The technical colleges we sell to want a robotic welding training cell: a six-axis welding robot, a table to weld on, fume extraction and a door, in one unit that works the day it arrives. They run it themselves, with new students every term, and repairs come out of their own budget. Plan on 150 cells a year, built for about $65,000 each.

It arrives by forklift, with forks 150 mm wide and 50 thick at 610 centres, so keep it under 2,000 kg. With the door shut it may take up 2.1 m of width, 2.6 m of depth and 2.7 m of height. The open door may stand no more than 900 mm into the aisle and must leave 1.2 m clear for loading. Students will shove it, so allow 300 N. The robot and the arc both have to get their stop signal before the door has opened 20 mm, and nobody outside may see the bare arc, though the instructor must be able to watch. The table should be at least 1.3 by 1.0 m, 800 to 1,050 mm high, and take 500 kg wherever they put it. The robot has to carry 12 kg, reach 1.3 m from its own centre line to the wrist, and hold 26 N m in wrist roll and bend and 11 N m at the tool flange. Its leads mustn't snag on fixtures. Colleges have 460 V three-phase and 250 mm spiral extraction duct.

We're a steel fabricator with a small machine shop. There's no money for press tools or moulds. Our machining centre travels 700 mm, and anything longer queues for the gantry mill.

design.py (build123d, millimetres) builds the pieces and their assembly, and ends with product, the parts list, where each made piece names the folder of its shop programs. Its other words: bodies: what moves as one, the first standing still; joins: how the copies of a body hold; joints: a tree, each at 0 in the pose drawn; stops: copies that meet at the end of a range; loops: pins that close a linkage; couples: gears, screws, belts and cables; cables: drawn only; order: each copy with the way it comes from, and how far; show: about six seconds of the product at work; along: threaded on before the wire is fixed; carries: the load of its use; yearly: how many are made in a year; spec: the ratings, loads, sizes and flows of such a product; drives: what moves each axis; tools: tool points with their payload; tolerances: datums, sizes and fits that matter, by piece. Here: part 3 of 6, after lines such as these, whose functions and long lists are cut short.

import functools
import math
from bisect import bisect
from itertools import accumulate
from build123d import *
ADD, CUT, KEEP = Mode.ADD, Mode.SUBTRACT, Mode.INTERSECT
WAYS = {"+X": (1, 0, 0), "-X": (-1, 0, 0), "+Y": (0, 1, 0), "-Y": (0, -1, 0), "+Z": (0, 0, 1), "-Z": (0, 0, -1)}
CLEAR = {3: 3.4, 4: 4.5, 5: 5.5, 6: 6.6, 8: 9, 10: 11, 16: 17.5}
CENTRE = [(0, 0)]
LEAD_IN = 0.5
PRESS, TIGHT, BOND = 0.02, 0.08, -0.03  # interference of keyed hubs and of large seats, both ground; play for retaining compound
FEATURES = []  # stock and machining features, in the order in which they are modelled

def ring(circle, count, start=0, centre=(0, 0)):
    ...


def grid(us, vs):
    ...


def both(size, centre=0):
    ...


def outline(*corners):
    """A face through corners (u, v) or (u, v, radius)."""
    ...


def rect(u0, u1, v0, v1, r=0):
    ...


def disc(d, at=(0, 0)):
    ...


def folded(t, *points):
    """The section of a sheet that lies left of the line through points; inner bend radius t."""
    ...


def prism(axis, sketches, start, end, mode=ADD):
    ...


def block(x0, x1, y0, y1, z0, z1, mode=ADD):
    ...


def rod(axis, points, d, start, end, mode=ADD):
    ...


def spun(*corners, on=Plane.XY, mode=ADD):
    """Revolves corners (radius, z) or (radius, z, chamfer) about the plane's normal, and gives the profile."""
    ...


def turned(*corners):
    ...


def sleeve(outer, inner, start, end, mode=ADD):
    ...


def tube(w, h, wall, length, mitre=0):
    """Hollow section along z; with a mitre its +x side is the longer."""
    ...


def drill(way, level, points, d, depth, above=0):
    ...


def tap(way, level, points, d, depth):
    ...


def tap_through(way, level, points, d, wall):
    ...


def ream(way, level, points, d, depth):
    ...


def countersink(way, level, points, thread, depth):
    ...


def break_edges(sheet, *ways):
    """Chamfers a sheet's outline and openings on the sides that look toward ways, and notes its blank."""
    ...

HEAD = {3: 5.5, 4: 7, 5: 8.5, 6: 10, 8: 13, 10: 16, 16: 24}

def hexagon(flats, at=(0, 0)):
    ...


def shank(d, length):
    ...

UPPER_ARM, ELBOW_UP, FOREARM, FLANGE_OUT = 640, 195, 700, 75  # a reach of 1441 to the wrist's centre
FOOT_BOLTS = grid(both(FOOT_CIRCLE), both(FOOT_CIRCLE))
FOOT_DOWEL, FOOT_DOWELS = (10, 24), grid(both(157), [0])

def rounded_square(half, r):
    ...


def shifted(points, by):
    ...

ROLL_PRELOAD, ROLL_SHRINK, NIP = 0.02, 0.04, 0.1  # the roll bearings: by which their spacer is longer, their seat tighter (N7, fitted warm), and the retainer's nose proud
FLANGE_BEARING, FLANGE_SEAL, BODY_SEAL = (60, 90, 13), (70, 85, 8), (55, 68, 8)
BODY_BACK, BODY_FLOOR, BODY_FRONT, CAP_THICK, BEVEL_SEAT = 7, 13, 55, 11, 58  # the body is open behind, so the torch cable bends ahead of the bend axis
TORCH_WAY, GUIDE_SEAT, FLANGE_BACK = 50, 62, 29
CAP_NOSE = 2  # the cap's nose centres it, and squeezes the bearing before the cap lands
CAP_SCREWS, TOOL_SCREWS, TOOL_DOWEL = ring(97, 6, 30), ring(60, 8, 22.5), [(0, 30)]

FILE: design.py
def make_flange_cap():
    seal, nose, under = FLANGE_SEAL[1] / 2, FLANGE_BEARING[1] / 2 - 0.03, CAP_NOSE + NIP
    floor = CAP_THICK - FLANGE_SEAL[2]
    with BuildPart() as part:
        turned((40, 0), (nose, 0, 0.3), (nose, under), (52.5, under), (52.5, CAP_THICK, 0.8), (seal, CAP_THICK, LEAD_IN), (seal, floor), (40, floor))
        drill("+Z", CAP_THICK, CAP_SCREWS, CLEAR[3], CAP_THICK + 1)
    return part.part


def make_tool_flange():
    """The seal's land is hardened and plunge-ground."""
    r, hub, race, land, stop = TORCH_WAY / 2, (BEVEL_SEAT + TIGHT) / 2, FLANGE_BEARING[0] / 2, FLANGE_SEAL[0] / 2, BODY_FRONT - FLANGE_BEARING[2]
    with BuildPart() as part:
        turned((r, FLANGE_BACK, LEAD_IN), (hub, FLANGE_BACK, LEAD_IN), (hub, stop), (race, stop, 0.3), (race, BODY_FRONT), (land, BODY_FRONT), (land, FLANGE_OUT, 1), (r, FLANGE_OUT, LEAD_IN))
        tap("+Z", FLANGE_OUT, TOOL_SCREWS, 4, 11)
        ream("+Z", FLANGE_OUT, TOOL_DOWEL, 4, 7)
    return part.part


TORCH_MOUNT, NECK_ROOT, NECK_BEND, NECK_ANGLE, NECK_LONG = 40, 110, 215, 35, 170
TORCH_DISC, TORCH_SUNK, TORCH_DOWEL = 16, 8, [(0, -30)]


def make_torch_insulator():
    """Its sunk screws go into the flange, the torch's only into itself, so no metal bridges it."""
    with BuildPart() as part:
        spun((13, -4), (24.97, -4, LEAD_IN), (24.97, 0), (36, 0), (36, TORCH_DISC, 1), (20, TORCH_DISC, LEAD_IN), (20, TORCH_DISC - 4), (13, TORCH_DISC - 4))
        rod("Z", TOOL_SCREWS[::2], CLEAR[4], 0, TORCH_DISC, CUT)
        rod("Z", TOOL_SCREWS[::2], 7.4, TORCH_DISC - TORCH_SUNK, TORCH_DISC, CUT)
        rod("Z", TOOL_SCREWS[1::2], 4, TORCH_DISC - 11, TORCH_DISC, CUT)
        rod("Z", TOOL_DOWEL, 4.05, 0, 6, CUT)
        rod("Z", TORCH_DOWEL, 4, TORCH_DISC - 6, TORCH_DISC, CUT)
    return part.part


def make_torch_mount():
    with BuildPart() as part:
        spun((13, TORCH_DISC - 3), (19.97, TORCH_DISC - 3, LEAD_IN), (19.97, TORCH_DISC), (34, TORCH_DISC), (34, TORCH_MOUNT, 2), (22, TORCH_MOUNT), (21, NECK_ROOT - 14),
             (14, NECK_ROOT), (10, NECK_ROOT), (10, 60), (13, 60))
        rod("Z", TOOL_SCREWS[1::2], CLEAR[4], 0, TORCH_MOUNT, CUT)
        rod("Z", TOOL_SCREWS[1::2], 7.4, TORCH_DISC + TORCH_SUNK, TORCH_MOUNT, CUT)
        rod("Z", TORCH_DOWEL, 4.1, TORCH_DISC, TORCH_DISC + 6, CUT)
        rod("Z", grid(both(17), [0]), 7, 90, NECK_ROOT - 4)  # gas and air ports
    return part.part


NECK = Plane((0, 0, NECK_BEND), x_dir=(1, 0, 0), z_dir=(0, -math.sin(math.radians(NECK_ANGLE)), math.cos(math.radians(NECK_ANGLE))))


def make_torch_neck():
    with BuildPart() as part:
        with BuildLine() as path:
            FilletPolyline((0, 0, 60), NECK.origin, NECK.from_local_coords((0, 0, NECK_LONG - 70)), radius=70)
        sweep(Plane.XY.offset(60) * (disc(20) - disc(5)), path.line)
        spun((0.6, NECK_LONG - 70), (7, NECK_LONG - 70), (4, NECK_LONG - 30), (3, NECK_LONG - 2), (0.6, NECK_LONG - 2), on=NECK)  # diffuser and contact tip
    return part.part


def make_torch_nozzle():
    with BuildPart() as part:
        spun((10, -85), (13.5, -85, 1), (13.5, -25), (9.5, 0), (8, 0), (10, -25))
    return part.part


# ======================================================================== the cell; y = 0 at the base's front edge

WIDTH, DEPTH, HALF = 1905, 2275, 875  # over the feet; front to back; to the outside of the posts
RAIL, FOOT_T, DECK_T, CAP_T = 100, 15, 5, 3
INSIDE = HALF - RAIL
RAIL_Z, DECK_Z = FOOT_T + RAIL / 2, FOOT_T + RAIL
FLOOR = DECK_Z + DECK_T
FORK_AT, FORK_WIDE = 306, 200
ROBOT_Y, ROBOT_Z = 1390, 719
CROSS_RAILS_AT = (RAIL / 2 + CAP_T, ROBOT_Y, DEPTH - RAIL / 2 - CAP_T)
PEDESTAL, PEDESTAL_FOOT, PEDESTAL_FOOT_T = 300, (500, 400), 20  # pedestal's plates
INNER_RAILS_AT = (CROSS_RAILS_AT[0], *both(PEDESTAL / 2, ROBOT_Y), CROSS_RAILS_AT[2])  # two lie under the pedestal's walls
POST_FRONT, POST_TOP = 70, 2142
POSTS_AT = (POST_FRONT + RAIL / 2, DEPTH - RAIL / 2 - 10)
HOLDER_SCREWS_Z = (520, 665)  # for an optional holder on the right front post
FOOT_LONG, LEVELLER_X = 150, 905
BAR, TABLE_TOP, TABLE_T = 50, 916, 12
BAR_TOP = TABLE_TOP - TABLE_T
BAR_Z, BAR_FOOT = BAR_TOP - BAR / 2, BAR_TOP - BAR
TABLE_SIZE, TABLE_FRONT = (1473, 1200), 45
TABLE_RAILS_AT = (POST_FRONT + BAR / 2, POSTS_AT[1] + BAR / 2)
LEG_X, LEG_Y, REAR_BEARER_Y, BRACE_REACH = 686, 1090, 1800, 205
STRINGERS_AT = (*both(LEG_X), *both(230))
APRON_STRINGER_X, APRON_BEARER_Y = 250, TABLE_FRONT + TABLE_SIZE[1] + 2  # beside the arm's base, and under the joint of table plate and apron
PEDESTAL_GLANDS, PEDESTAL_GLAND_Z = {"weld": ("-Y", 60), "feed": ("-Y", 10), "gas": ("+Y", 0), "wire": ("+Y", 50)}, 330  # the wall, and x on it
MID_POST = (770, 1235)
POST_FOOT, POST_FOOT_T, POST_FOOT_BOLTS = 140, 8, grid(both(42), both(48))
POST_STUDS = [(x + u, MID_POST[1] + v) for x in both(MID_POST[0]) for u, v in POST_FOOT_BOLTS]
TABLE_SCREWS_X = (-600, 0, 600)
WALL_T, WALL_SCREWS_Z, DOWNWAY_Y = 1.5, (950, 1500, 2050), 200
HOOD_HALF, HOOD_Z, HOOD_HIGH, HOOD_LIP = 855, 2228, 155, 66
CURTAIN_X, CURTAIN_FOOT, VALANCE_Y, VALANCE_FOOT = 795, 1928, 42, 2073
STRUT, STRUT_X, STRUTS_AT, STRUT_FOOT, STRUT_LONG, STANCHION = 41, 758, (930, 2010), 1160, 1150, 30
STRUT_BOLTS_Z, BEAM_Z = (STRUT_FOOT + 125, STRUT_FOOT + 275), STRUT_FOOT + 1125
ROOF_Z = HOOD_Z + HOOD_HIGH - WALL_T
DUCT, DUCT_Y = 250, 1700
ROOF_BEARERS_AT = (660, 1315, 1965)  # the sheets meet on the second


# ------------------------------------------------------------------------ base frame

@functools.cache
def make_side_rail():
    with BuildPart() as part:
        tube(RAIL, RAIL, 5, DEPTH - 2 * CAP_T)
        drill("-Y", -RAIL / 2, [(0, DEPTH / 2)], 6, 7)  # vent
    return part.part


@functools.cache
def make_fork_tube():
    with BuildPart() as part:
        tube(FORK_WIDE, RAIL, 5, DEPTH)
    return part.part


@functools.cache
def make_outer_cross_rail():
    with BuildPart() as part:
        tube(RAIL, RAIL, 5, INSIDE - FORK_AT - FORK_WIDE / 2)
    return part.part


@functools.cache
def make_inner_cross_rail():
    with BuildPart() as part:
        tube(RAIL, RAIL, 5, 2 * FORK_AT - FORK_WIDE)
    return part.part


@functools.cache
def make_end_cap():
    with BuildPart() as part:
        prism("Z", rounded_square(RAIL / 2, 10), 0, CAP_T)
    return part.part


@functools.cache
def make_foot():
    with BuildPart() as part:
        prism("Z", rect(750, WIDTH / 2, *both(FOOT_LONG / 2), 8), 0, FOOT_T)
        rod("Z", [(LEVELLER_X + 10, 40)], 18, 0, FOOT_T, CUT)  # M16 floor anchor
        tap_through("+Z", FOOT_T, [(LEVELLER_X, -25)], 20, FOOT_T)
    return part.part


@functools.cache
def make_centre_pad():
    with BuildPart() as part:
        prism("Z", rect(*both(39), *both(RAIL / 2), 8), 0, FOOT_T)
    return part.part


EQUIPMENT = {"controller": (-428, 110, 265), "source": (129, 130, 168)}  # x, front, half gauge of its rails
SKID_HIGH, SKID_LONG, SKID_T, SKID_LIP = 115, 540, 4, 42
SKID_FLOOR_BOLTS, SKID_TOP_BOLTS = both(SKID_LONG / 2 - 14), both(170)
SKID_Y = 345
SPOOL_AT, BOXES_AT, BOX_SIZE = (535, 1885), [(-156, 900), (150, 900)], (150, 100, 90)
SPOOL_FOOT_BOLTS, BOX_SCREWS = grid(both(45), both(45)), grid(both(35), [0])


def skid_lines():
    """x of each rail's web, and the way its flanges point."""
    return [(x + side * gauge, -side) for x, _, gauge in EQUIPMENT.values() for side in (-1, 1)]


DECK_STUDS = [(x + way * 24, SKID_Y + y) for x, way in skid_lines() for y in SKID_FLOOR_BOLTS]
EARTH_AT = (70, 1060)
EARTH_WASHER = (5.3, 10, 1)  # its teeth cut through the paint


def deck(side):
    """One half of the floor, notched for the corner posts and the pedestal."""
    edge, notch, front, rear = HALF - 12, INSIDE - 6, POSTS_AT[0] + RAIL / 2 + 6, POSTS_AT[1] - RAIL / 2 - 6
    foot, (near, far) = PEDESTAL_FOOT[0] / 2 + 12, both(PEDESTAL_FOOT[1] / 2 + 12, ROBOT_Y)  # room for the foot's fillet weld
    corners = [(0, 20), (notch, 20), (notch, front, 5), (edge, front), (edge, rear), (notch, rear, 5), (notch, DEPTH - 20), (0, DEPTH - 20),
               (0, far), (foot, far, 20), (foot, near, 20), (0, near)]
    mine = lambda points: [p for p in points if p[0] * side > 0]
    with BuildPart() as part:
        prism("Z", outline(*[(side * c[0], *c[1:]) for c in corners]), 0, DECK_T)
        prism("Z", rect(*both(62, side * 478), 1150, 1330, 6), 0, DECK_T, CUT)  # cable slot
        break_edges(part.part, "+Z")
        drill("+Z", DECK_T, mine(DECK_STUDS + POST_STUDS), 6, DECK_T + 1)
        tap_through("+Z", DECK_T, mine([EARTH_AT, *shifted(SPOOL_FOOT_BOLTS, SPOOL_AT), *(p for at in BOXES_AT for p in shifted(BOX_SCREWS, at))]), 5, DECK_T)
    return part.part


def make_left_deck():
    return deck(-1)


def make_right_deck():
    return deck(1)


@functools.cache
def make_corner_post():
    with BuildPart() as part:
        tube(RAIL, RAIL, 5, POST_TOP - CAP_T - DECK_Z)
        for way in ("+X", "+Y"):
            tap_through(way, RAIL / 2, grid([0], [z - DECK_Z for z in WALL_SCREWS_Z]), 5, 5)
        tap_through("-Y", -RAIL / 2, grid([0], [z - DECK_Z for z in HOLDER_SCREWS_Z]), 5, 5)
    return part.part


@functools.cache
def make_mid_post():
    with BuildPart() as part:
        tube(RAIL, BAR, 4, BAR_FOOT - FLOOR - POST_FOOT_T)
    return part.part


@functools.cache
def make_post_foot():
    with BuildPart() as part:
        prism("Z", rounded_square(POST_FOOT / 2, 8), 0, POST_FOOT_T)
        rod("Z", POST_FOOT_BOLTS, 8, 0, POST_FOOT_T, CUT)
    return part.part


PEDESTAL_PLATE, PEDESTAL_TOP_T = 25, 24.5  # as cut, and as ground


def make_pedestal_foot():
    """Welded straight onto both fork tubes and two cross rails."""
    with BuildPart() as part:
        prism("Z", rect(*both(PEDESTAL_FOOT[0] / 2), *both(PEDESTAL_FOOT[1] / 2), 20) - disc(120), 0, PEDESTAL_FOOT_T)
    return part.part


def make_pedestal():
    """The torch's leads enter it by glands, and rise on the waist's axis."""
    foot = DECK_Z + PEDESTAL_FOOT_T
    with BuildPart() as part:
        tube(PEDESTAL, PEDESTAL, 8, ROBOT_Z - PEDESTAL_TOP_T - foot)
        for way, x in PEDESTAL_GLANDS.values():
            tap_through(way, WAYS[way][1] * PEDESTAL / 2, [(x, PEDESTAL_GLAND_Z - foot)], 25, 8)
    return part.part


def pedestal_blank(thick=PEDESTAL_PLATE):
    with BuildPart() as blank:
        prism("Z", rounded_square(185, 20) - disc(120), 0, thick)
    return blank.part


def make_pedestal_top():
    """Ground flat on its column and left bare; two dowels locate the arm's foot."""
    with BuildPart() as part:
        add(pedestal_blank(PEDESTAL_TOP_T))
        tap_through("+Z", PEDESTAL_TOP_T, FOOT_BOLTS, 16, PEDESTAL_TOP_T)
        ream("+Z", PEDESTAL_TOP_T, FOOT_DOWELS, FOOT_DOWEL[0], PEDESTAL_TOP_T + 2)
    return part.part


# ------------------------------------------------------------------------ table

def cross_bar(half, under=()):
    with BuildPart() as part:
        tube(BAR, BAR, 6, 2 * half)
        tap_through("+Y", BAR / 2, grid([0], [half + x for x in TABLE_SCREWS_X]), 6, 6)
        if under:
            tap_through("-Y", -BAR / 2, [(0, half + x) for x, _ in under], 4, 6)
    return part.part


@functools.cache
def make_table_rail():
    return cross_bar(INSIDE, CATCH_SCREWS + FOLD_SWITCH_SCREWS)


@functools.cache
def make_table_bearer():
    return cross_bar(INSIDE - BAR)


@functools.cache
def make_table_side():
    with BuildPart() as part:
        tube(BAR, BAR, 4, TABLE_RAILS_AT[1] - TABLE_RAILS_AT[0] - BAR)
    return part.part


@functools.cache
def make_stringer():
    with BuildPart() as part:
        tube(BAR, BAR, 4, LEG_Y - TABLE_RAILS_AT[0] - BAR)
    return part.part


@functools.cache
def make_apron_stringer():
    with BuildPart() as part:
        tube(BAR, BAR, 6, REAR_BEARER_Y - LEG_Y - BAR)
        tap_through("-Y", -BAR / 2, [(0, APRON_FRONT_SCREW - LEG_Y - BAR / 2)], 6, 6)
    return part.part


@functools.cache
def make_apron_bearer():
    with BuildPart() as part:
        tube(BAR, BAR, 4, INSIDE - BAR - APRON_STRINGER_X - BAR / 2)
    return part.part


@functools.cache
def make_table_leg():
    with BuildPart() as part:
        tube(BAR, BAR, 4, BAR_FOOT - FLOOR)
    return part.part


@functools.cache
def make_brace():
    with BuildPart() as part:
        tube(BAR, BAR, 4, round(BRACE_REACH * math.sqrt(2)) - BAR, mitre=45)
    return part.part


POINTER_AT, POINTER_SCREWS = (-600, 1000), grid([0], both(17))
TABLE_SCREWS = grid(TABLE_SCREWS_X, (TABLE_RAILS_AT[0], LEG_Y))
APRON_FRONT_SCREW = 1340
APRON_SCREWS = grid(TABLE_SCREWS_X, (REAR_BEARER_Y, TABLE_RAILS_AT[1])) + grid(both(APRON_STRINGER_X), [APRON_FRONT_SCREW])
WORK_STUD, WORK_LUG_T = (120, 1190), 3.5


def make_table_plate():
    with BuildPart() as part:
        prism("Z", rect(*both(TABLE_SIZE[0] / 2), TABLE_FRONT, TABLE_FRONT + TABLE_SIZE[1], 8), 0, TABLE_T)
        break_edges(part.part, "+Z", "-Z")
        countersink("+Z", TABLE_T, TABLE_SCREWS, 6, TABLE_T + 1)
        tap_through("+Z", TABLE_T, shifted(POINTER_SCREWS, POINTER_AT), 6, TABLE_T)
        tap_through("+Z", TABLE_T, [WORK_STUD], 8, TABLE_T)
    return part.part


LID, LID_Y, LID_HIGH = (345, 705), (1290, 1720), 26
LID_SCREWS = grid((LID[0] + 90, LID[1] - 90), (LID_Y[0] - 14, LID_Y[1] + 14))
DRESS_Y, DRESS_SCREWS = 1262, grid((-226, -180), [1290])


def make_rear_apron():
    front = APRON_BEARER_Y
    with BuildPart() as part:
        prism("Z", rect(*both(TABLE_SIZE[0] / 2), front, DEPTH - 10, 8), 0, DECK_T)
        prism("Z", rect(-146, 146, front - 50, ROBOT_Y + 148, 40), 0, DECK_T, CUT)  # the arm's base
        prism("Z", rect(160, 215, 1320, 1470, 6), 0, DECK_T, CUT)  # cable slot
        prism("Z", rect(LID[0] + 25, LID[1] - 25, LID_Y[0] + 25, LID_Y[1] - 25, 15), 0, DECK_T, CUT)
        rod("Z", APRON_SCREWS, CLEAR[6] + 1, 0, DECK_T, CUT)
        tap_through("+Z", DECK_T, LID_SCREWS + DRESS_SCREWS, 5, DECK_T)
    return part.part


def make_service_lid():
    (front, back), t = LID_Y, 2
    with BuildPart() as part:
        prism("X", folded(t, (front - 28, 0), (front + t, 0), (front + t, LID_HIGH - t), (back - t, LID_HIGH - t), (back - t, 0), (back + 28, 0)), *LID)
        rod("Z", LID_SCREWS, CLEAR[5], 0, t, CUT)
    return part.part


def make_dress_guard():
    """Keeps spatter from rolling under the loops behind the turret."""
    with BuildPart() as part:
        prism("X", folded(3, (DRESS_Y, 125), (DRESS_Y, 0), (DRESS_Y + 45, 0)), -241, -150)
        prism("Y", outline((-241, -1), (-241, 32), (-186, 119, 40), (-150, 119), (-150, -1)), DRESS_Y - 5, DRESS_Y + 50, KEEP)
        rod("Z", DRESS_SCREWS, CLEAR[5], 0, 3, CUT)
    return part.part


POINTER_BLOCK, POINTER_PIN = (52, 25), 10


def make_pointer_block():
    with BuildPart() as part:
        prism("Z", rounded_square(POINTER_BLOCK[0] / 2, 4), 0, POINTER_BLOCK[1])
        drill("+Z", POINTER_BLOCK[1], POINTER_SCREWS, CLEAR[6], POINTER_BLOCK[1] + 1)
        ream("+Z", POINTER_BLOCK[1], CENTRE, POINTER_PIN, POINTER_BLOCK[1] + 2)
    return part.part


def make_pointer():
    """The fixed point on which the tool centre is taught."""
    r = (POINTER_PIN + BOND) / 2
    with BuildPart() as part:
        turned((0, -14), (r, -14, LEAD_IN), (r, 0), (7, 0), (7, 24), (1, 36), (0, 36))
    return part.part


# ------------------------------------------------------------------------ walls and hood

SIDE_SPAN = POSTS_AT[1] - POSTS_AT[0]
SILL_Z, SILL_T, SILL_HOLE = BAR_FOOT + 10, 3, 22


def wall(span):
    """Lies on the outer faces, y = 0, of two posts that stand span apart; its top flange fits between them."""
    t = WALL_T
    with BuildPart() as part:
        prism("X", folded(t, (t, BAR_FOOT), (t, POST_TOP), (-30, POST_TOP)), *both((span - RAIL) / 2 - 4))
        block(*both((span + RAIL) / 2 - 10), 0, t, BAR_FOOT, POST_TOP - 8)
        rod("Y", grid(both(span / 2), WALL_SCREWS_Z), CLEAR[5] + 1, 0, t, CUT)
        break_edges(part.part, "+Y", "+Z")
    return part.part


@functools.cache
def make_side_wall():
    return wall(SIDE_SPAN)


def make_rear_wall():
    return wall(2 * HALF - RAIL)


@functools.cache
def make_wall_sill():
    """Shuts the gap between table and side wall."""
    with BuildPart() as part:
        prism("Z", rect(0, RAIL - 1, *both((SIDE_SPAN - RAIL) / 2 - 4)), 0, SILL_T)
        rod("Z", grid([25], both(sum(POSTS_AT) / 2 - DOWNWAY_Y)), SILL_HOLE, 0, SILL_T, CUT)  # for the door switches' cables
    return part.part


SLEEVE, SLOT_WASHER = 14, (8.4, 21, 4)


def round_tube(d, wall, length):
    FEATURES.append(dict(kind="section", d=d, wall=wall, length=length))
    with BuildPart() as part:
        sleeve(d, d - 2 * wall, 0, length)
    return part.part


def make_stanchion_sleeve():
    return round_tube(SLEEVE, 2.5, STANCHION)


def make_beam_sleeve():
    return round_tube(SLEEVE, 2.5, BEAM)


@functools.cache
def make_stanchion():
    with BuildPart() as part:
        tube(STANCHION, STANCHION, 3, 600)
        drill("+Y", STANCHION / 2, grid([0], [z - BAR_TOP for z in STRUT_BOLTS_Z]), SLEEVE, STANCHION + 1)
    return part.part


@functools.cache
def make_strut():
    """Slotted channel 41 x 41; its back at y = 0."""
    h, t = STRUT / 2, 2.5
    with BuildPart() as part:
        prism("Z", rect(-h, h, 0, STRUT, 3) - rect(t - h, h - t, t, STRUT - t) - rect(-11, 11, 20, 50), 0, STRUT_LONG)
        prism("Y", [rect(-7, 7, z - 14, z + 14, 6.9) for z in range(25, STRUT_LONG, 50)], 0, t, CUT)
    return part.part


CURTAIN_SCREWS_X, CURTAIN_SCREWS_Y = (-650, 0, 650), (-900, 0, 900)
SHEET_PILOT = 3.7


def fascia(length, signed, screws, screw_in):
    """An angle along x, its face at y = 0; the flange is mitred at the corners, where the side's face ends behind the end's."""
    t, gap = WALL_T, 0.3
    with BuildPart() as part:
        prism("X", folded(t, (0, HOOD_HIGH - t), (0, 0), (HOOD_LIP, 0)), *both(length / 2 - (0 if signed else t)))
        for side in (-1, 1):
            corners = (0, -1), (2 * t + gap, -1), (2 * t + gap, 2 * t), (HOOD_LIP + gap, HOOD_LIP), (0, HOOD_LIP)
            prism("Z", outline(*[(side * (length / 2 - u), v) for u, v in corners]), *both(2 * t), CUT)
        rod("Z", grid(screws, [screw_in]), SHEET_PILOT, -1, 5, CUT)
        if signed:
            rod("Y", grid((*both(686), *both(560), *both(530)), (16, HOOD_HIGH - 16)), 4, -1, t, CUT)  # for the sign
    return part.part


@functools.cache
def make_end_fascia():
    return fascia(2 * HOOD_HALF, True, CURTAIN_SCREWS_X, VALANCE_Y + 14)


@functools.cache
def make_side_fascia():
    return fascia(DEPTH, False, CURTAIN_SCREWS_Y, HOOD_HALF - CURTAIN_X - 14)


def make_front_roof():
    with BuildPart() as part:
        prism("Z", rect(*both(HOOD_HALF), 0, ROOF_BEARERS_AT[1]), 0, WALL_T)
        break_edges(part.part, "+Z")
    return part.part


def make_rear_roof():
    with BuildPart() as part:
        prism("Z", rect(*both(HOOD_HALF), ROOF_BEARERS_AT[1], DEPTH) - disc(DUCT - 6, (0, DUCT_Y)), 0, WALL_T)
        break_edges(part.part, "+Z")
    return part.part


def make_duct_collar():  # for spiral duct of 250
    return round_tube(DUCT - 1, 2, 45)


def make_baffle():  # draws the fume from the hood's edges
    t = WALL_T
    with BuildPart() as part:
        prism("Y", folded(t, (-440, 0), (-400, 0), (-400, 70), (400, 70), (400, 0), (440, 0)), -300, 300)
    return part.part


BEAM = 40


@functools.cache
def make_hood_beam():
    half = HOOD_HALF - WALL_T
    with BuildPart() as part:
        tube(BEAM, BEAM, 3, 2 * half)
        drill("+X", BEAM / 2, grid([0], both(STRUT_X, half)), SLEEVE, BEAM + 1)
    return part.part


@functools.cache
def make_roof_bearer():
    with BuildPart() as part:
        tube(BEAM, BEAM, 2, 2 * (HOOD_HALF - WALL_T))
    return part.part

def hanging(length, drop, screws):
    """A sheet at y = 0 that hangs by a flange toward +y."""
    t = WALL_T
    prism("X", folded(t, (28, 0), (0, 0), (0, -drop)), *both(length / 2))
    rod("Z", grid(screws, [14]), 5.5, -t, 0, CUT)


def make_valance():
    drop = HOOD_Z - VALANCE_FOOT
    with BuildPart() as part:
        hanging(2 * CURTAIN_X, HOOD_Z - CURTAIN_FOOT, CURTAIN_SCREWS_X)
        block(*both(CURTAIN_X - 7), -1, 5, -400, -drop, CUT)
        break_edges(part.part, "+Y", "-Y")
    return part.part


@functools.cache
def make_side_curtain():
    with BuildPart() as part:
        hanging(2 * (DEPTH / 2 - POSTS_AT[0] - RAIL / 2 - 4), HOOD_Z - CURTAIN_FOOT, CURTAIN_SCREWS_Y)
    return part.part


def make_rear_curtain():
    with BuildPart() as part:
        hanging(2 * INSIDE - 8, HOOD_Z - CURTAIN_FOOT, CURTAIN_SCREWS_X)
    return part.part


# ------------------------------------------------------------------------ bifold door, drawn shut; the leaves' faces at y = 5

DOOR_Y, LEAF_T, DOOR_Z = 5, 1.5, (810, 2094)
STILE, STILE_DEEP, STILE_WALL = 50, 25, 2.5  # each leaf is a skin screwed on a welded tube frame
FRAME_Y, DOOR_BACK = DOOR_Y + LEAF_T + STILE_DEEP / 2, DOOR_Y + LEAF_T + STILE_DEEP
HINGE_GAP, HINGE_OFF, HINGE_HALF, HINGES_AT = 6, 5.5, 40, (960, 1470, 1990)
KNUCKLES, KNUCKLE, DOOR_MID = 25, 49, sum(DOOR_Z) / 2  # of the fold's continuous hinge
HINGE_SCREWS_Z = [280 * k for k in range(-2, 3)]
HINGE_SLOT = 2  # each way; the middle screw sets the hinge's height, and the others go through slots
DOOR_PIVOT, FOLD_PIVOT = (747, DOOR_Y - HINGE_OFF), (8, DOOR_BACK + HINGE_OFF)
LEAVES = {"hinged": (FOLD_PIVOT[0] + HINGE_GAP / 2, DOOR_PIVOT[0] - HINGE_GAP / 2), "leading": (-768, FOLD_PIVOT[0] - HINGE_GAP / 2)}
SEAM = 2  # the skins meet on the leading leaf's stile, so no arc light passes the fold
SKINS = {"hinged": (SEAM / 2, LEAVES["hinged"][1] - 3), "leading": (LEAVES["leading"][0], -SEAM / 2)}
SKIN_SCREW_IN = 15
SKIN_SCREWS_Z = [DOOR_Z[0] + SKIN_SCREW_IN + k * (DOOR_Z[1] - DOOR_Z[0] - 2 * SKIN_SCREW_IN) / 3 for k in range(4)]
FOLD_OPEN = (DOOR_PIVOT[0] - FOLD_PIVOT[1] + DOOR_PIVOT[1], DOOR_PIVOT[1] + FOLD_PIVOT[0] - DOOR_PIVOT[0])
TRACK, TRACK_HIGH, TRACK_WALL, TRACK_HALF, FOLLOWER = 25, 15, 2.5, 805, 19
TRACK_Y, TRACKS_AT = POST_FRONT - TRACK / 2, (824, VALANCE_FOOT)  # the upper one, behind the valance, and the ends that lap the posts
FOLLOWER_X = (FOLD_PIVOT[0] + FOLD_OPEN[1] - TRACK_Y, FOLD_OPEN[0] + TRACK_Y - FOLD_PIVOT[1])  # shut, open
LUG_T, LUG_ROOT = 12, (-763, -733)
LUGS_AT = [z - 2 - LUG_T for z in TRACKS_AT]
CATCH_X, FOLD_SWITCH_X, CATCH_T, CATCH_SUNK, CATCH_BACK = -50, -110, 14, 5, 110  # both under the table's front rail
CATCH_SCREWS, FOLD_SWITCH_SCREWS = (grid(both(12, x), [TABLE_RAILS_AT[0]]) for x in (CATCH_X, FOLD_SWITCH_X))
WINDOW, WINDOW_Z, WINDOWS_X, PANE_T = (388, 674, 60), 1453, {"hinged": 392, "leading": -374}, 3
WINDOW_STUDS = grid(both(WINDOW[0] / 2 + 16), (-250, 0, 250))
HANDLES_X, HANDLE_Z, HANDLE_SPAN = (-693, -68), 1190, 179
SWITCH_Z, SENSOR_X, SENSOR_Z, SWITCH_GAP = 1963, -744, 2034, 4
TARGET_T, TARGET_SUNK, TARGET_HOLES = 8, 3.5, grid(both(9), [0])
TARGETS = [(-736, SWITCH_Z), (-736, SENSOR_Z), (FOLD_SWITCH_X, BAR_FOOT - CATCH_T / 2)]
SWITCH_Y = DOOR_BACK + TARGET_T + SWITCH_GAP
LAP_Y = DOOR_BACK + 1  # the jambs lap behind the shut door


def skin_screws(which):
    x0, x1 = LEAVES[which]
    return [*grid((x0 + SKIN_SCREW_IN, x1 - SKIN_SCREW_IN), SKIN_SCREWS_Z), *grid([(x0 + x1) / 2], SKIN_SCREWS_Z[::3])]


def leaf(which):
    (w, h, r), back = WINDOW, DOOR_Y + LEAF_T
    with BuildPart() as part:
        prism("Y", rect(*SKINS[which], *DOOR_Z, 3) - rect(*both(w / 2, WINDOWS_X[which]), *both(h / 2, WINDOW_Z), r), DOOR_Y, back)
        rod("Y", shifted(WINDOW_STUDS, (WINDOWS_X[which], WINDOW_Z)), 4, DOOR_Y, back, CUT)
        rod("Y", skin_screws(which), CLEAR[4], DOOR_Y, back, CUT)
        if which == "leading":
            rod("Y", grid(HANDLES_X, both(HANDLE_SPAN / 2, HANDLE_Z)), CLEAR[6], DOOR_Y, back, CUT)
        break_edges(part.part, "+Y", "-Y")
    return part.part


def stile():
    tube(STILE, STILE_DEEP, STILE_WALL, DOOR_Z[1] - DOOR_Z[0])
    tap_through("-Y", -STILE_DEEP / 2, [(SKIN_SCREW_IN - STILE / 2, z - DOOR_Z[0]) for z in SKIN_SCREWS_Z], 4, STILE_WALL)


@functools.cache
def make_leaf_stile():
    with BuildPart() as part:
        stile()
        tap_through("-X", -STILE / 2, grid([0], [DOOR_MID - DOOR_Z[0] + z for z in HINGE_SCREWS_Z]), 4, STILE_WALL)
    return part.part


def make_leading_stile():
    home = (-LEAVES["leading"][0] - STILE / 2, -DOOR_Z[0])
    with BuildPart() as part:
        stile()
        tap_through("+Y", STILE_DEEP / 2, shifted([p for at in TARGETS[:2] for p in shifted(TARGET_HOLES, at)], home), 4, STILE_WALL)
    return part.part


def leaf_rail(which):
    """Between the stiles; the skin lies on its +y side."""
    x0, x1 = LEAVES[which]
    with BuildPart() as part:
        tube(STILE, STILE_DEEP, STILE_WALL, x1 - x0 - 2 * STILE)
        tap_through("+Y", STILE_DEEP / 2, [(SKIN_SCREW_IN - STILE / 2, (x1 - x0) / 2 - STILE)], 4, STILE_WALL)
        if which == "leading":
            tap_through("-Y", -STILE_DEEP / 2, [(z - DOOR_Z[0] - STILE / 2, x - x0 - STILE) for x, z in shifted(TARGET_HOLES, TARGETS[2])], 4, STILE_WALL)
    return part.part


@functools.cache
def make_hinged_rail():
    return leaf_rail("hinged")


@functools.cache
def make_leading_rail():
    return leaf_rail("leading")


def make_hinged_leaf():
    return leaf("hinged")


def make_leading_leaf():
    return leaf("leading")


@functools.cache
def make_pane():
    """Arc-filter polycarbonate."""
    w, h, r = WINDOW
    with BuildPart() as part:
        prism("Z", rect(*both(w / 2 + 28), *both(h / 2 + 28), r + 28), 0, PANE_T)
        drill("+Z", PANE_T, WINDOW_STUDS, 6, PANE_T + 0.1)
    return part.part


@functools.cache
def make_window_frame():
    w, h, r = WINDOW
    with BuildPart() as part:
        prism("Z", rect(*both(w / 2 + 28), *both(h / 2 + 28), r + 28) - rect(*both(w / 2), *both(h / 2), r), 0, LEAF_T)
        rod("Z", WINDOW_STUDS, 5, 0, LEAF_T, CUT)
    return part.part


@functools.cache
def make_handle():
    half = HANDLE_SPAN / 2
    with BuildPart() as part:
        prism("Y", outline((-half - 18, 0), (-half + 8, 63, 30), (half - 8, 63, 30), (half + 18, 0)) - outline((-half + 16, -1), (-half + 30, 46, 10), (half - 30, 46, 10), (half - 16, -1)), -13, 13)
        rod("Z", grid(both(half), [0]), 6, 0, 14, CUT)
    return part.part


@functools.cache
def make_hinge_pin_half():
    """Weld-on lift-off hinge; the flags point to +y."""
    with BuildPart() as part:
        block(0, HINGE_GAP / 2, 5.2, HINGE_OFF + 22, -HINGE_HALF, HINGE_HALF)
        block(0, HINGE_GAP / 2, 0, 6, -HINGE_HALF, 0)
        spun((0, -HINGE_HALF), (5, -HINGE_HALF, 1.5), (5, 0), (3, 0), (3, 25, 1), (0, 25))
    return part.part


@functools.cache
def make_hinge_socket_half():
    with BuildPart() as part:
        block(-HINGE_GAP / 2, 0, 5.2, HINGE_OFF + 22, -HINGE_HALF, HINGE_HALF)
        block(-HINGE_GAP / 2, 0, 3.5, 6, 0, HINGE_HALF)
        spun((3.05, 0), (5, 0), (5, HINGE_HALF, 1.5), (0, HINGE_HALF), (0, 27), (3.05, 27))
    return part.part


def make_fold_hinge_half(side):
    """Continuous hinge; the flags point to -y. The half on the +x side has the end knuckles and the pin."""
    half, flag = KNUCKLES * KNUCKLE / 2, sorted((0, side * HINGE_GAP / 2))
    with BuildPart() as part:
        block(*flag, -HINGE_OFF - 22, -5.2, -half, half)
        for k in range(side < 0, KNUCKLES, 2):
            ends = both(KNUCKLE / 2 - 0.1 * (side < 0), (k + 0.5) * KNUCKLE - half)
            block(*flag, -6, 0, *ends)
            rod("Z", CENTRE, 10, *ends)
        rod("Z", CENTRE, 6 if side > 0 else 6.1, -half, half, ADD if side > 0 else CUT)
        y, hole, head, slots = FRAME_Y - FOLD_PIVOT[1], CLEAR[4] / 2, 1.12 * 4, [both(HINGE_SLOT, z) for z in HINGE_SCREWS_Z if z]
        countersink("-X" if side > 0 else "+X", 0, grid([y], [0, *(z for ends in slots for z in ends)]), 4, HINGE_GAP)
        flank = [(0, head), (side * (head - hole), hole), (side * HINGE_GAP, hole)]
        for ends in slots:
            prism("Z", outline(*[(x, y + w) for x, w in flank], *[(x, y - w) for x, w in flank[::-1]]), *ends, CUT)
    return part.part


JAMB_X, JAMB_FOOT = DOOR_PIVOT[0] + HINGE_GAP / 2, BAR_TOP


def make_jamb():
    with BuildPart() as part:
        tube(INSIDE - JAMB_X, 120, 2, VALANCE_FOOT - 5 - JAMB_FOOT)
    return part.part


JAMB_STRIP, STRIP_FOOT, LAP_TOP = (20, 3), TABLE_TOP + 2, 2045


def make_jamb_strip():
    """Covers the hinge gap from behind."""
    w, t = JAMB_STRIP
    FEATURES.append(dict(kind="section", type="rect", w=w, h=t, length=LAP_TOP - STRIP_FOOT))
    with BuildPart() as part:
        block(*both(w / 2), *both(t / 2), 0, LAP_TOP - STRIP_FOOT)
    return part.part


def make_closing_jamb():
    """Shuts the way between the left post and the door's edge against hands and arc light."""
    x = -INSIDE - 10
    with BuildPart() as part:
        prism("Z", folded(2, (x, POST_FRONT), (x, LAP_Y), (LEAVES["leading"][0] + 10, LAP_Y)), TRACKS_AT[0] + TRACK_HIGH + 6, LAP_TOP)
        break_edges(part.part, "+Y", "-Y")
    return part.part


@functools.cache
def make_door_track():
    """A channel that opens downward, so no spatter lies in it."""
    half, t = TRACK / 2, TRACK_WALL
    FEATURES.append(dict(kind="section", type="channel", w=TRACK, h=TRACK_HIGH, wall=t, length=2 * TRACK_HALF))
    with BuildPart() as part:
        prism("Z", rect(-half, half, 0, TRACK_HIGH) - rect(t - half, half - t, t, 2 * TRACK_HIGH), 0, 2 * TRACK_HALF)
    return part.part


TRACK_STOP_T = 8


@functools.cache
def make_track_stop():
    """The open door's rollers meet it."""
    with BuildPart() as part:
        prism("Z", rect(0, 40, *both(TRACK / 2 - TRACK_WALL - 0.5), 2), -TRACK_STOP_T, 0)
    return part.part


REST_ARM, REST_TIP, REST_T, REST_GAP = (812, 862), (764, -280), 15, 3
RESTS_AT = (DOOR_Z[0] + STILE / 2, DOOR_Z[1] - STILE / 2)  # level with the hinged leaf's rails
REST_BOLTS = grid([REST_TIP[1]], RESTS_AT)
REST_SEAT = DOOR_PIVOT[0] - HINGE_OFF + REST_GAP + 5.3  # under the bolts' heads, which face the open leaf


@functools.cache
def make_door_rest():
    """Its bolt stops the open hinged leaf if that is pushed on, before the rollers bind in their track."""
    (near, far), (x, y) = REST_ARM, REST_TIP
    with BuildPart() as part:
        prism("Z", outline((near, POST_FRONT), (far, POST_FRONT), (far, y - 20, 15), (x, y - 20, 5), (x, y + 20, 5), (near, y + 20, 10)), *both(REST_T / 2))
        tap("-X", x, [(y, 0)], 8, 25)
    return part.part


def make_track_hanger():
    with BuildPart() as part:
        tube(STANCHION, STANCHION, 3, BAR)
    return part.part


def make_door_catch():
    """Stops and holds the shut door at its fold; it is set in its slots."""
    slots = lambda w: [rect(*both(w / 2, x), *both(w / 2 + 2, y), w / 2 - 0.1) for x, y in CATCH_SCREWS]
    with BuildPart() as part:
        prism("Z", rect(*both(20, CATCH_X), DOOR_BACK, CATCH_BACK, 2), 0, CATCH_T)
        prism("Z", slots(CLEAR[4]), 0, CATCH_T, CUT)
        prism("Z", slots(HEAD[4] + 1), 0, CATCH_SUNK, CUT)
    return part.part


def make_fold_switch():
    """The fold is what moves first, so this switch is off before it stands 15 out."""
    with BuildPart() as part:
        prism("Z", rect(*both(20, FOLD_SWITCH_X), SWITCH_Y, CATCH_BACK, 2), 0, CATCH_T)
        rod("Z", FOLD_SWITCH_SCREWS, CLEAR[4], 0, CATCH_T, CUT)
        rod("Z", FOLD_SWITCH_SCREWS, HEAD[4] + 1, 0, CATCH_SUNK, CUT)
    return part.part


@functools.cache
def make_follower_lug():
    (near, far), x, y = LUG_ROOT, FOLLOWER_X[0], TRACK_Y
    with BuildPart() as part:
        prism("Z", outline((near, DOOR_BACK), (far, DOOR_BACK), (far, y - 9, 4), (x - 9, y + 13, 8), (x - 9, y - 6, 8)), 0, LUG_T)
        ream("+Z", LUG_T, [(x, y)], 8, LUG_T + 2)
    return part.part


FOLLOWER_STUD, FOLLOWER_THREAD, ROLLER_WIDE, ROLLER_BORE = 20, 10, 11, 11


@functools.cache
def make_follower():
    """The stud of a cam follower KR 19, on its seat at z = 0."""
    r, top, plain = ROLLER_BORE / 2 - 0.03, ROLLER_WIDE + 0.7, FOLLOWER_THREAD - FOLLOWER_STUD
    with BuildPart() as part:
        spun(*shank(8, FOLLOWER_STUD)[:2], (4, plain), (3.99, plain), (3.99, 0), (7.5, 0), (7.5, 0.5), (r, 0.5), (r, top), (7.5, top), (7.5, top + 0.5), (0, top + 0.5))
        prism("Z", hexagon(4), top - 3, top + 1, CUT)
    return part.part


SWITCH_SCREWS = grid((-752, -722), [SWITCH_Z])
SENSOR_SCREWS = grid([SENSOR_X], both(11, SENSOR_Z))


def make_switch_bracket():
    y = POST_FRONT
    with BuildPart() as part:
        prism("Z", folded(4, (-INSIDE, y + 60), (-INSIDE, y), (-710, y)), SWITCH_Z - 28, SENSOR_Z + 22)
        block(SENSOR_X + 19, -700, y - 1, y + 5, SWITCH_Z + 28, SENSOR_Z + 30, CUT)
        tap_through("-Y", y, SWITCH_SCREWS + SENSOR_SCREWS, 4, 4)
    return part.part


def make_door_switch():
    with BuildPart() as part:
        prism("Y", rect(-765, -712, *both(25, SWITCH_Z), 3), SWITCH_Y, POST_FRONT)
        rod("Y", SWITCH_SCREWS, CLEAR[4], SWITCH_Y, POST_FRONT, CUT)
        rod("Y", SWITCH_SCREWS, 8, SWITCH_Y, POST_FRONT - 6, CUT)
    return part.part


def make_door_sensor():
    with BuildPart() as part:
        prism("Y", rect(*both(17.5, SENSOR_X), *both(17, SENSOR_Z), 2), POST_FRONT - 6, POST_FRONT)
        rod("Y", [(SENSOR_X, SENSOR_Z)], 14, SWITCH_Y, POST_FRONT - 6)
        rod("Y", SENSOR_SCREWS, CLEAR[4], SWITCH_Y, POST_FRONT, CUT)
    return part.part


@functools.cache
def make_switch_target():
    with BuildPart() as part:
        prism("Z", rect(*both(15), *both(8), 3), 0, TARGET_T)
        rod("Z", TARGET_HOLES, CLEAR[4], 0, TARGET_T, CUT)
        rod("Z", TARGET_HOLES, 8.2, TARGET_T - TARGET_SUNK, TARGET_T, CUT)
    return part.part


# ------------------------------------------------------------------------ lower bay

@functools.cache
def make_skid():
    """A channel along y; its flanges point to +x."""
    with BuildPart() as part:
        prism("Y", folded(SKID_T, (SKID_LIP, SKID_HIGH), (0, SKID_HIGH), (0, 0), (SKID_LIP, 0)), *both(SKID_LONG / 2))
        for end in (-1, 1):
            block(-1, 50, *sorted((end * (SKID_LONG / 2 - 40), end * SKID_LONG)), 50, SKID_HIGH + 1, CUT)
        rod("Z", grid([24], SKID_FLOOR_BOLTS), 8, 0, SKID_T, CUT)
        rod("Z", grid([24], SKID_TOP_BOLTS), CLEAR[8], SKID_HIGH - SKID_T, SKID_HIGH, CUT)
        rod("Z", grid([24], SKID_TOP_BOLTS), 16, 0, SKID_T, CUT)  # for the driver
    return part.part


def unit_bolts(unit):
    _, front, gauge = EQUIPMENT[unit]
    return grid(both(gauge - 24), [SKID_Y + y - front for y in SKID_TOP_BOLTS])


CABINET = (610, 470, 505)
CABINET_DOOR, FAN_AT, ISOLATOR_AT, STOP_AT, PENDANT_X = 22, (-92, 411), (-237, 413), (233, 430), 78
HOOK_Z = 362
ENTRY, ENTRY_T = (-120, 120, 40, 110), 14  # cable entry in the back wall
ENTRY_WAYS = {"mains": (-84, 55, 10), "power": (-22, 80, 22), "encoder": (-52, 80, 12), "network": (-107, 95, 6), "pendant": (93, 60, 9), "fence": (73, 95, 6), "arc stop": (45, 95, 6)}  # x, z, cable


def make_cabinet():
    """Origin under the middle of its front edge."""
    w, d, h = CABINET
    with BuildPart() as part:
        block(-w / 2, w / 2, CABINET_DOOR, d, 0, h)
        block(2 - w / 2, w / 2 - 2, CABINET_DOOR, d - 2, 16, h - 2, CUT)
        rod("Z", unit_bolts("controller"), 8, 0, 16, CUT)
        for side, y in ((1, 40), (-1, 250)):
            prism("Y", rect(*sorted((side * (w / 2 - 1), side * (w / 2 + 37))), 426, h, 6) - disc(22, (side * (w / 2 + 18), 480)), y, y + 5)  # lifting lugs
        rod("Z", [(w / 2 + 3, CABINET_DOOR + 4)], 8, 30, 92)  # hinges
        rod("Z", [(w / 2 + 3, CABINET_DOOR + 4)], 8, 395, 424)
        prism("Y", rect(*ENTRY, 6), d - 3, d, CUT)
    return part.part


def make_cable_entry():
    """A split frame whose rubber inserts seal and grip each cable, IP54."""
    (x0, x1, z0, z1), back = ENTRY, CABINET[1]
    with BuildPart() as part:
        prism("Y", rect(x0 - 12, x1 + 12, z0 - 12, z1 + 12, 8) - [disc(d, (x, z)) for x, z, d in ENTRY_WAYS.values()], back, back + ENTRY_T)
    return part.part


def make_cabinet_door():
    w, _, h = CABINET
    with BuildPart() as part:
        prism("Y", rect(-w / 2, w / 2, 0, h, 4), 0, CABINET_DOOR)
        block(2 - w / 2, w / 2 - 2, 2, CABINET_DOOR, 2, h - 2, CUT)
        prism("Y", [rect(-173, -8, 345, 500, 3), rect(179, 266, 30, 335, 3)], -1.5, 0)
        spokes = [Pos(*FAN_AT) * Rot(0, 0, a) * rect(-60, 60, *both(1, v)) for a in (45, 135) for v in both(4)]
        prism("Y", [f for r in range(11, 56, 10) for f in (disc(2 * r + 14, FAN_AT) - disc(2 * r, FAN_AT) - spokes).faces()], -2, 2, CUT)  # fan grille
        prism("Y", [rect(x, x + 9.5, 42, 100) for x in (-155 + 14.5 * k for k in range(9))], 0, 2, CUT)  # louvres
        rod("Y", [(-267, 249)], 20, -5, 0)  # lock
        rod("Y", grid((186, 259), (40, 183, 325)), 5, -3, 0)
        rod("Y", grid((-163, -18), (354, 476)) + ring(156, 4, 45, FAN_AT), 6, -3, 0)  # screws of the fan and its plate
    return part.part


def make_door_cooler():
    """Fan and heat exchanger behind the grilles."""
    with BuildPart() as part:
        block(-165, -20, 2, 70, 30, 480)
    return part.part


def make_operator_panel():
    with BuildPart() as part:
        prism("Y", rect(-5, 266, 384, 478, 2), -2, 0)
        rod("Y", [(47, 430)], 20, -10, -2)  # mode key
        prism("Y", [rect(*both(12, x), *both(10, 451), 2) for x in (91, 127)], -8, -2)  # reset, start
        rod("Y", [(170, 451), (194, 451)], 18, -8, -2)  # lamps
        prism("Y", rect(104, 132, 398, 420, 2), -5, -2)  # service port
        for x in both(28, PENDANT_X):
            block(x - 2.5, x + 2.5, -7, -2, HOOK_Z - 5, 390)  # pendant hook
            block(x - 2.5, x + 2.5, -52, -2, HOOK_Z - 5, HOOK_Z)
            block(x - 2.5, x + 2.5, -52, -47, HOOK_Z, HOOK_Z + 14)
        block(*both(30.5, PENDANT_X), -7, -2, 390, 398)
    return part.part


def make_isolator():
    with BuildPart() as part:
        prism("Y", rect(*both(52, ISOLATOR_AT[0]), *both(53, ISOLATOR_AT[1]), 4), -12, 0)
        rod("Y", [ISOLATOR_AT], 78, -24, -12)
        rod("Y", shifted(grid(both(40), both(40)), ISOLATOR_AT), 7, -12, -9, CUT)  # sunk screws
        prism("Y", rect(*both(10, ISOLATOR_AT[0]), *both(34, ISOLATOR_AT[1]), 8), -46, -24)
    return part.part


@functools.cache
def make_port_cover(w, h):
    with BuildPart() as part:
        prism("Y", rect(*both(w / 2), *both(h / 2), 3), -4, 0)
        rod("Y", grid(both(w / 2 - 5), both(h / 2 - 5)), 4, -5, -4)  # screw heads
    return part.part


def make_stop_collar():
    with BuildPart() as part:
        spun((0, 0), (31, 0), (31, 5, 1), (0, 5))
    return part.part


@functools.cache
def make_stop_button(d):
    with BuildPart() as part:
        spun((0, 0), (0.3 * d, 0), (0.3 * d, 0.25 * d), (d / 2, 0.25 * d), (d / 2, 0.55 * d, 0.1 * d), (0, 0.6 * d))
    return part.part


@functools.cache
def make_cabinet_module(w, d, h):
    """A cased module on the cabinet's back wall, with its row of sockets."""
    with BuildPart() as part:
        block(-w / 2, w / 2, -d, 0, 0, h)
        prism("Y", [rect(x - 9, x + 9, 12, 44) for x in range(-w // 2 + 20, w // 2 - 10, 28)], -d - 12, -d)
    return part.part


PENDANT_FACE, PENDANT_BACK = -62, -9


def make_pendant():
    right = [(46, 381, 6), (98, 381, 24), (101, 185, 10), (80, 160, 10), (66, 36, 14)]
    with BuildPart() as part:
        prism("Y", outline(*right, *[(-x, z, r) for x, z, r in right[::-1]]), PENDANT_FACE, PENDANT_BACK)
        prism("Y", rect(-44, 44, 336, 390, 10), PENDANT_FACE, PENDANT_BACK, CUT)
        block(-50, 50, -44, -14, HOOK_Z, HOOK_Z + 14)  # carrying bar
        rod("Y", [(-70, 350)], 26, PENDANT_FACE - 7, PENDANT_FACE)  # enable switch
        block(-110, 110, PENDANT_FACE, PENDANT_FACE + 1, 331, 332.5, CUT)  # seam
        prism("Y", outline((-60, 60), (-84, 44), (-104, 8), (-94, 2), (-50, 38)), -46, -24)  # cable boot
    return part.part


def make_pendant_screen():
    with BuildPart() as part:
        prism("Y", rect(-71, 71, 224, 324, 2), -1, 0)
    return part.part


def make_pendant_keypad():
    with BuildPart() as part:
        prism("Y", outline((-64, 205, 3), (-55, 160, 3), (-54, 48, 3), (54, 48, 3), (55, 160, 3), (64, 205, 3)), -1, 0)
        prism("Y", [rect(x - 6, x + 6, z - 5.5, z + 5.5) for x, z in grid(range(-45, 46, 15), range(58, 200, 15))], -2.5, -1)
    return part.part


SOURCE = (318, 630, 555)


def make_source_case():
    """Origin under the middle of its front edge."""
    w, d, h = SOURCE
    with BuildPart() as part:
        prism("X", outline((8, 0), (d, 0), (d, h), (40, h), (8, 324)), 3 - w / 2, w / 2 - 3)
        rod("Z", unit_bolts("source"), 8, 0, 16, CUT)
        block(-124, 58, 0, 70, 58, 200, CUT)  # output studs' recess
        for x in both(148):
            for y in ((0, 60), (d - 60, d)):
                prism("Y", rect(*both(27, x), 0, 62, 20), *y)  # corner bumpers
            rod("Y", [(x, 545)], 46, 10, d)  # carrying rails
        rod("Y", grid(both(97), [533]), 32, 14, 60)
        rod("X", [(30, 562)], 14, -130, 130)
        prism("Y", rect(61, 91, 245, 290, 3), -4, 10)  # mains switch
        rod("Y", [(88, 127)], 17, 0, 10)
        rod("Y", [(88, 76)], 26, -4, 10)
        rod("Y", grid(both(148), [31]), 34, 0, 4, CUT)  # the bumpers' screws, sunk
        rod("Y", grid(both(148), [31]), 10, 1, 4)
        rod("Y", grid(both(148), [545]) + grid(both(97), [533]), 18, 7, 20)  # end caps
        rod("Y", [(-140, 128), (-70, 211), (5, 211), (77, 232), (77, 300), (108, 47)], 7, 6, 10)  # case screws
        for x, z in ((-119, 422), (-38, 339), (102, 339), (102, 500)):
            rod("Y", [(x, z)], 7, 6 + (z - 324) * 32 / (h - 324), 60)
        rod("Z", unit_bolts("source"), 8, 0, 16, CUT)
    return part.part


def make_source_side():
    """Louvred; its inner face at x = 0."""
    with BuildPart() as part:
        block(0, 3, -250, 250, 66, 518)
        prism("Y", [outline((3, z), (9, z), (3, z + 14)) for z in range(125, 490, 19)], -200, 200)
    return part.part


def make_source_display():
    with BuildPart() as part:
        prism("X", outline((-6, 348), (11.33, 348), (32.8, 503), (8, 503)), -95, 95)
        prism("Y", rect(-82, 82, 388, 488, 6), -10, 12, CUT)
        rod("Y", [(-45, 368), (51, 368)], 24, -22, 0)  # knobs
        rod("Y", [(0, 436)], 22, 0, 13)  # selector
    return part.part


def make_source_meter():
    with BuildPart() as part:
        block(-26, 26, -1, 0, -10, 10)
    return part.part


@functools.cache
def make_stud_cover():
    with BuildPart() as part:
        prism("Y", outline((-35, -40, 4), (35, -40, 4), (33, 10, 12), (18, 40, 6), (-18, 40, 6), (-33, 10, 12)), -52, 0)
        prism("Y", rect(-26, 26, -41, -22, 5), -52, -6, CUT)
    return part.part


STAND_FOOT_T, STAND_TOP_Z, STAND_TOP_T = 8, 405, 8
GUARD_X, GUARD_Y, GUARD_BOLTS, SPOOL_Z = (-181, 235), -62, grid(both(128), [-30]), 695
GUARD_Z, GUARD_TOP = STAND_TOP_Z + STAND_TOP_T, BAR_FOOT - 4
CONDUIT_X, CONDUIT_AT, CONDUIT_LONG = GUARD_X[0] - 6, (9, 826), 44  # the tab's outer face; y, z of the fitting, in line with the top of the spool


def make_stand_foot():
    with BuildPart() as part:
        prism("Z", rounded_square(62, 6), 0, STAND_FOOT_T)
        rod("Z", SPOOL_FOOT_BOLTS, 6, 0, STAND_FOOT_T, CUT)
        rod("Z", CENTRE, 12, 0, STAND_FOOT_T, CUT)  # vent
    return part.part


def make_stand_post():
    with BuildPart() as part:
        tube(BAR, BAR, 4, STAND_TOP_Z - FLOOR - STAND_FOOT_T)
    return part.part


def make_stand_top():
    with BuildPart() as part:
        prism("Z", rect(-150, 150, -58, 40, 6), 0, STAND_TOP_T)
        tap_through("+Z", STAND_TOP_T, GUARD_BOLTS, 8, STAND_TOP_T)
    return part.part


def make_spool_guard():
    with BuildPart() as part:
        prism("X", folded(3, (GUARD_Y, GUARD_TOP), (GUARD_Y, GUARD_Z), (GUARD_Y + 52, GUARD_Z)), *GUARD_X)
        prism("Y", outline((-55, GUARD_Z - 1), (55, GUARD_Z - 1), (55, 535, 22), (-55, 535, 22)), GUARD_Y - 1, GUARD_Y + 60, CUT)
        rod("Z", GUARD_BOLTS, CLEAR[8], GUARD_Z, GUARD_Z + 3, CUT)
        rod("Y", grid(both(18), [SPOOL_Z]), CLEAR[8], GUARD_Y, GUARD_Y + 3, CUT)
        prism("Z", folded(3, (CONDUIT_X, CONDUIT_AT[0] + 26), (CONDUIT_X, GUARD_Y), (GUARD_X[0] + 10, GUARD_Y)), 2 * CONDUIT_AT[1] - GUARD_TOP, GUARD_TOP)  # tab for the conduit
        rod("X", [CONDUIT_AT], 25.4, CONDUIT_X, CONDUIT_X + 3, CUT)
        break_edges(part.part, "+Y", "-Y")
    return part.part


def make_conduit_fitting():
    """Insulated bulkhead: a flared ceramic guide toward the spool, and a collet that holds the conduit against the feed's pull."""
    with BuildPart() as part:
        prism("Z", hexagon(30), 0, 8)
        spun((0, -14), (12.5, -14), (12.5, 8), (10, 10), (10, CONDUIT_LONG, 2), (0, CONDUIT_LONG))
        spun((0, -14), (8, -14), (1.5, -2), (1.5, CONDUIT_LONG - 20), (5, CONDUIT_LONG - 20), (5, CONDUIT_LONG), (0, CONDUIT_LONG), mode=CUT)
    return part.part


def make_spool_spindle():  # 51 mm, with drag brake
    with BuildPart() as part:
        spun((0, 0), (40, 0), (40, 16), (25.4, 16), (25.4, 120), (33, 120), (33, 132, 2), (0, 132))
        rod("Z", grid(both(18), [0]), 8, 0, 18, CUT)
    return part.part


def make_wire_spool():  # S300, ISO 544
    with BuildPart() as part:
        spun((25.5, 16.2), (150, 16.2), (150, 21), (138, 21), (138, 115), (150, 115), (150, 119.8), (25.5, 119.8))
    return part.part


BOARD, BOARD_T, BOARD_HOLES, BOARD_Z = (100, 70), 1.6, grid(both(45), both(30)), 12
BOX_LID_SCREWS, GLANDS = grid(both(68), both(43)), grid((-36, 0, 36), [50])


@functools.cache
def make_box():
    w, d, h = BOX_SIZE
    with BuildPart() as part:
        prism("Z", rect(*both(w / 2), *both(d / 2), 6), 0, h)
        prism("Z", rect(*both(w / 2 - 3), *both(d / 2 - 3), 3) - [disc(12, p) for p in BOX_LID_SCREWS], 3, h, CUT)
        rod("Z", BOARD_HOLES, 7, 3, BOARD_Z)
        rod("Z", BOARD_HOLES, 3, 3, BOARD_Z, CUT)
        rod("Z", BOX_LID_SCREWS, 4, h - 12, h, CUT)
        rod("Z", BOX_SCREWS, CLEAR[5], 0, 3, CUT)
        rod("Y", GLANDS, 16, d / 2 - 4, d / 2, CUT)
    return part.part


@functools.cache
def make_box_lid():
    w, d, _ = BOX_SIZE
    with BuildPart() as part:
        prism("Z", rect(*both(w / 2), *both(d / 2), 6), 0, 4)
        rod("Z", BOX_LID_SCREWS, CLEAR[4], 0, 4, CUT)
    return part.part


@functools.cache
def make_gland():
    with BuildPart() as part:
        prism("Z", hexagon(19), 0, 3.5)
        spun((0, -8), (8, -8), (8, 0), (7.6, 0), (7.6, 5.5), (10.6, 5.5), (10.6, 19), (7.6, 25), (0, 25))
        rod("Z", CENTRE, 10, -8, 25, CUT)
    return part.part


INLET_SIZE, INLET_T, INLET_HOLES = (220, 70), 4, grid((-70, 0, 70), [0])  # gas, source's cord, controller's cord


def make_inlet_plate():
    with BuildPart() as part:
        prism("Z", rect(*both(INLET_SIZE[0] / 2), *both(INLET_SIZE[1] / 2), 4), 0, INLET_T)
        rod("Z", INLET_HOLES, 25.4, 0, INLET_T, CUT)
    return part.part


@functools.cache
def make_cord_gland(cord):
    """M25 x 1.5 to EN 62444, drawn shut on its cord."""
    with BuildPart() as part:
        prism("Z", hexagon(30), 0, 6)
        spun((0, -11), (12.5, -11), (12.5, 8), (15, 8), (15, 26), (11, 34), (0, 34))
        rod("Z", CENTRE, cord, -11, 34, CUT)
    return part.part
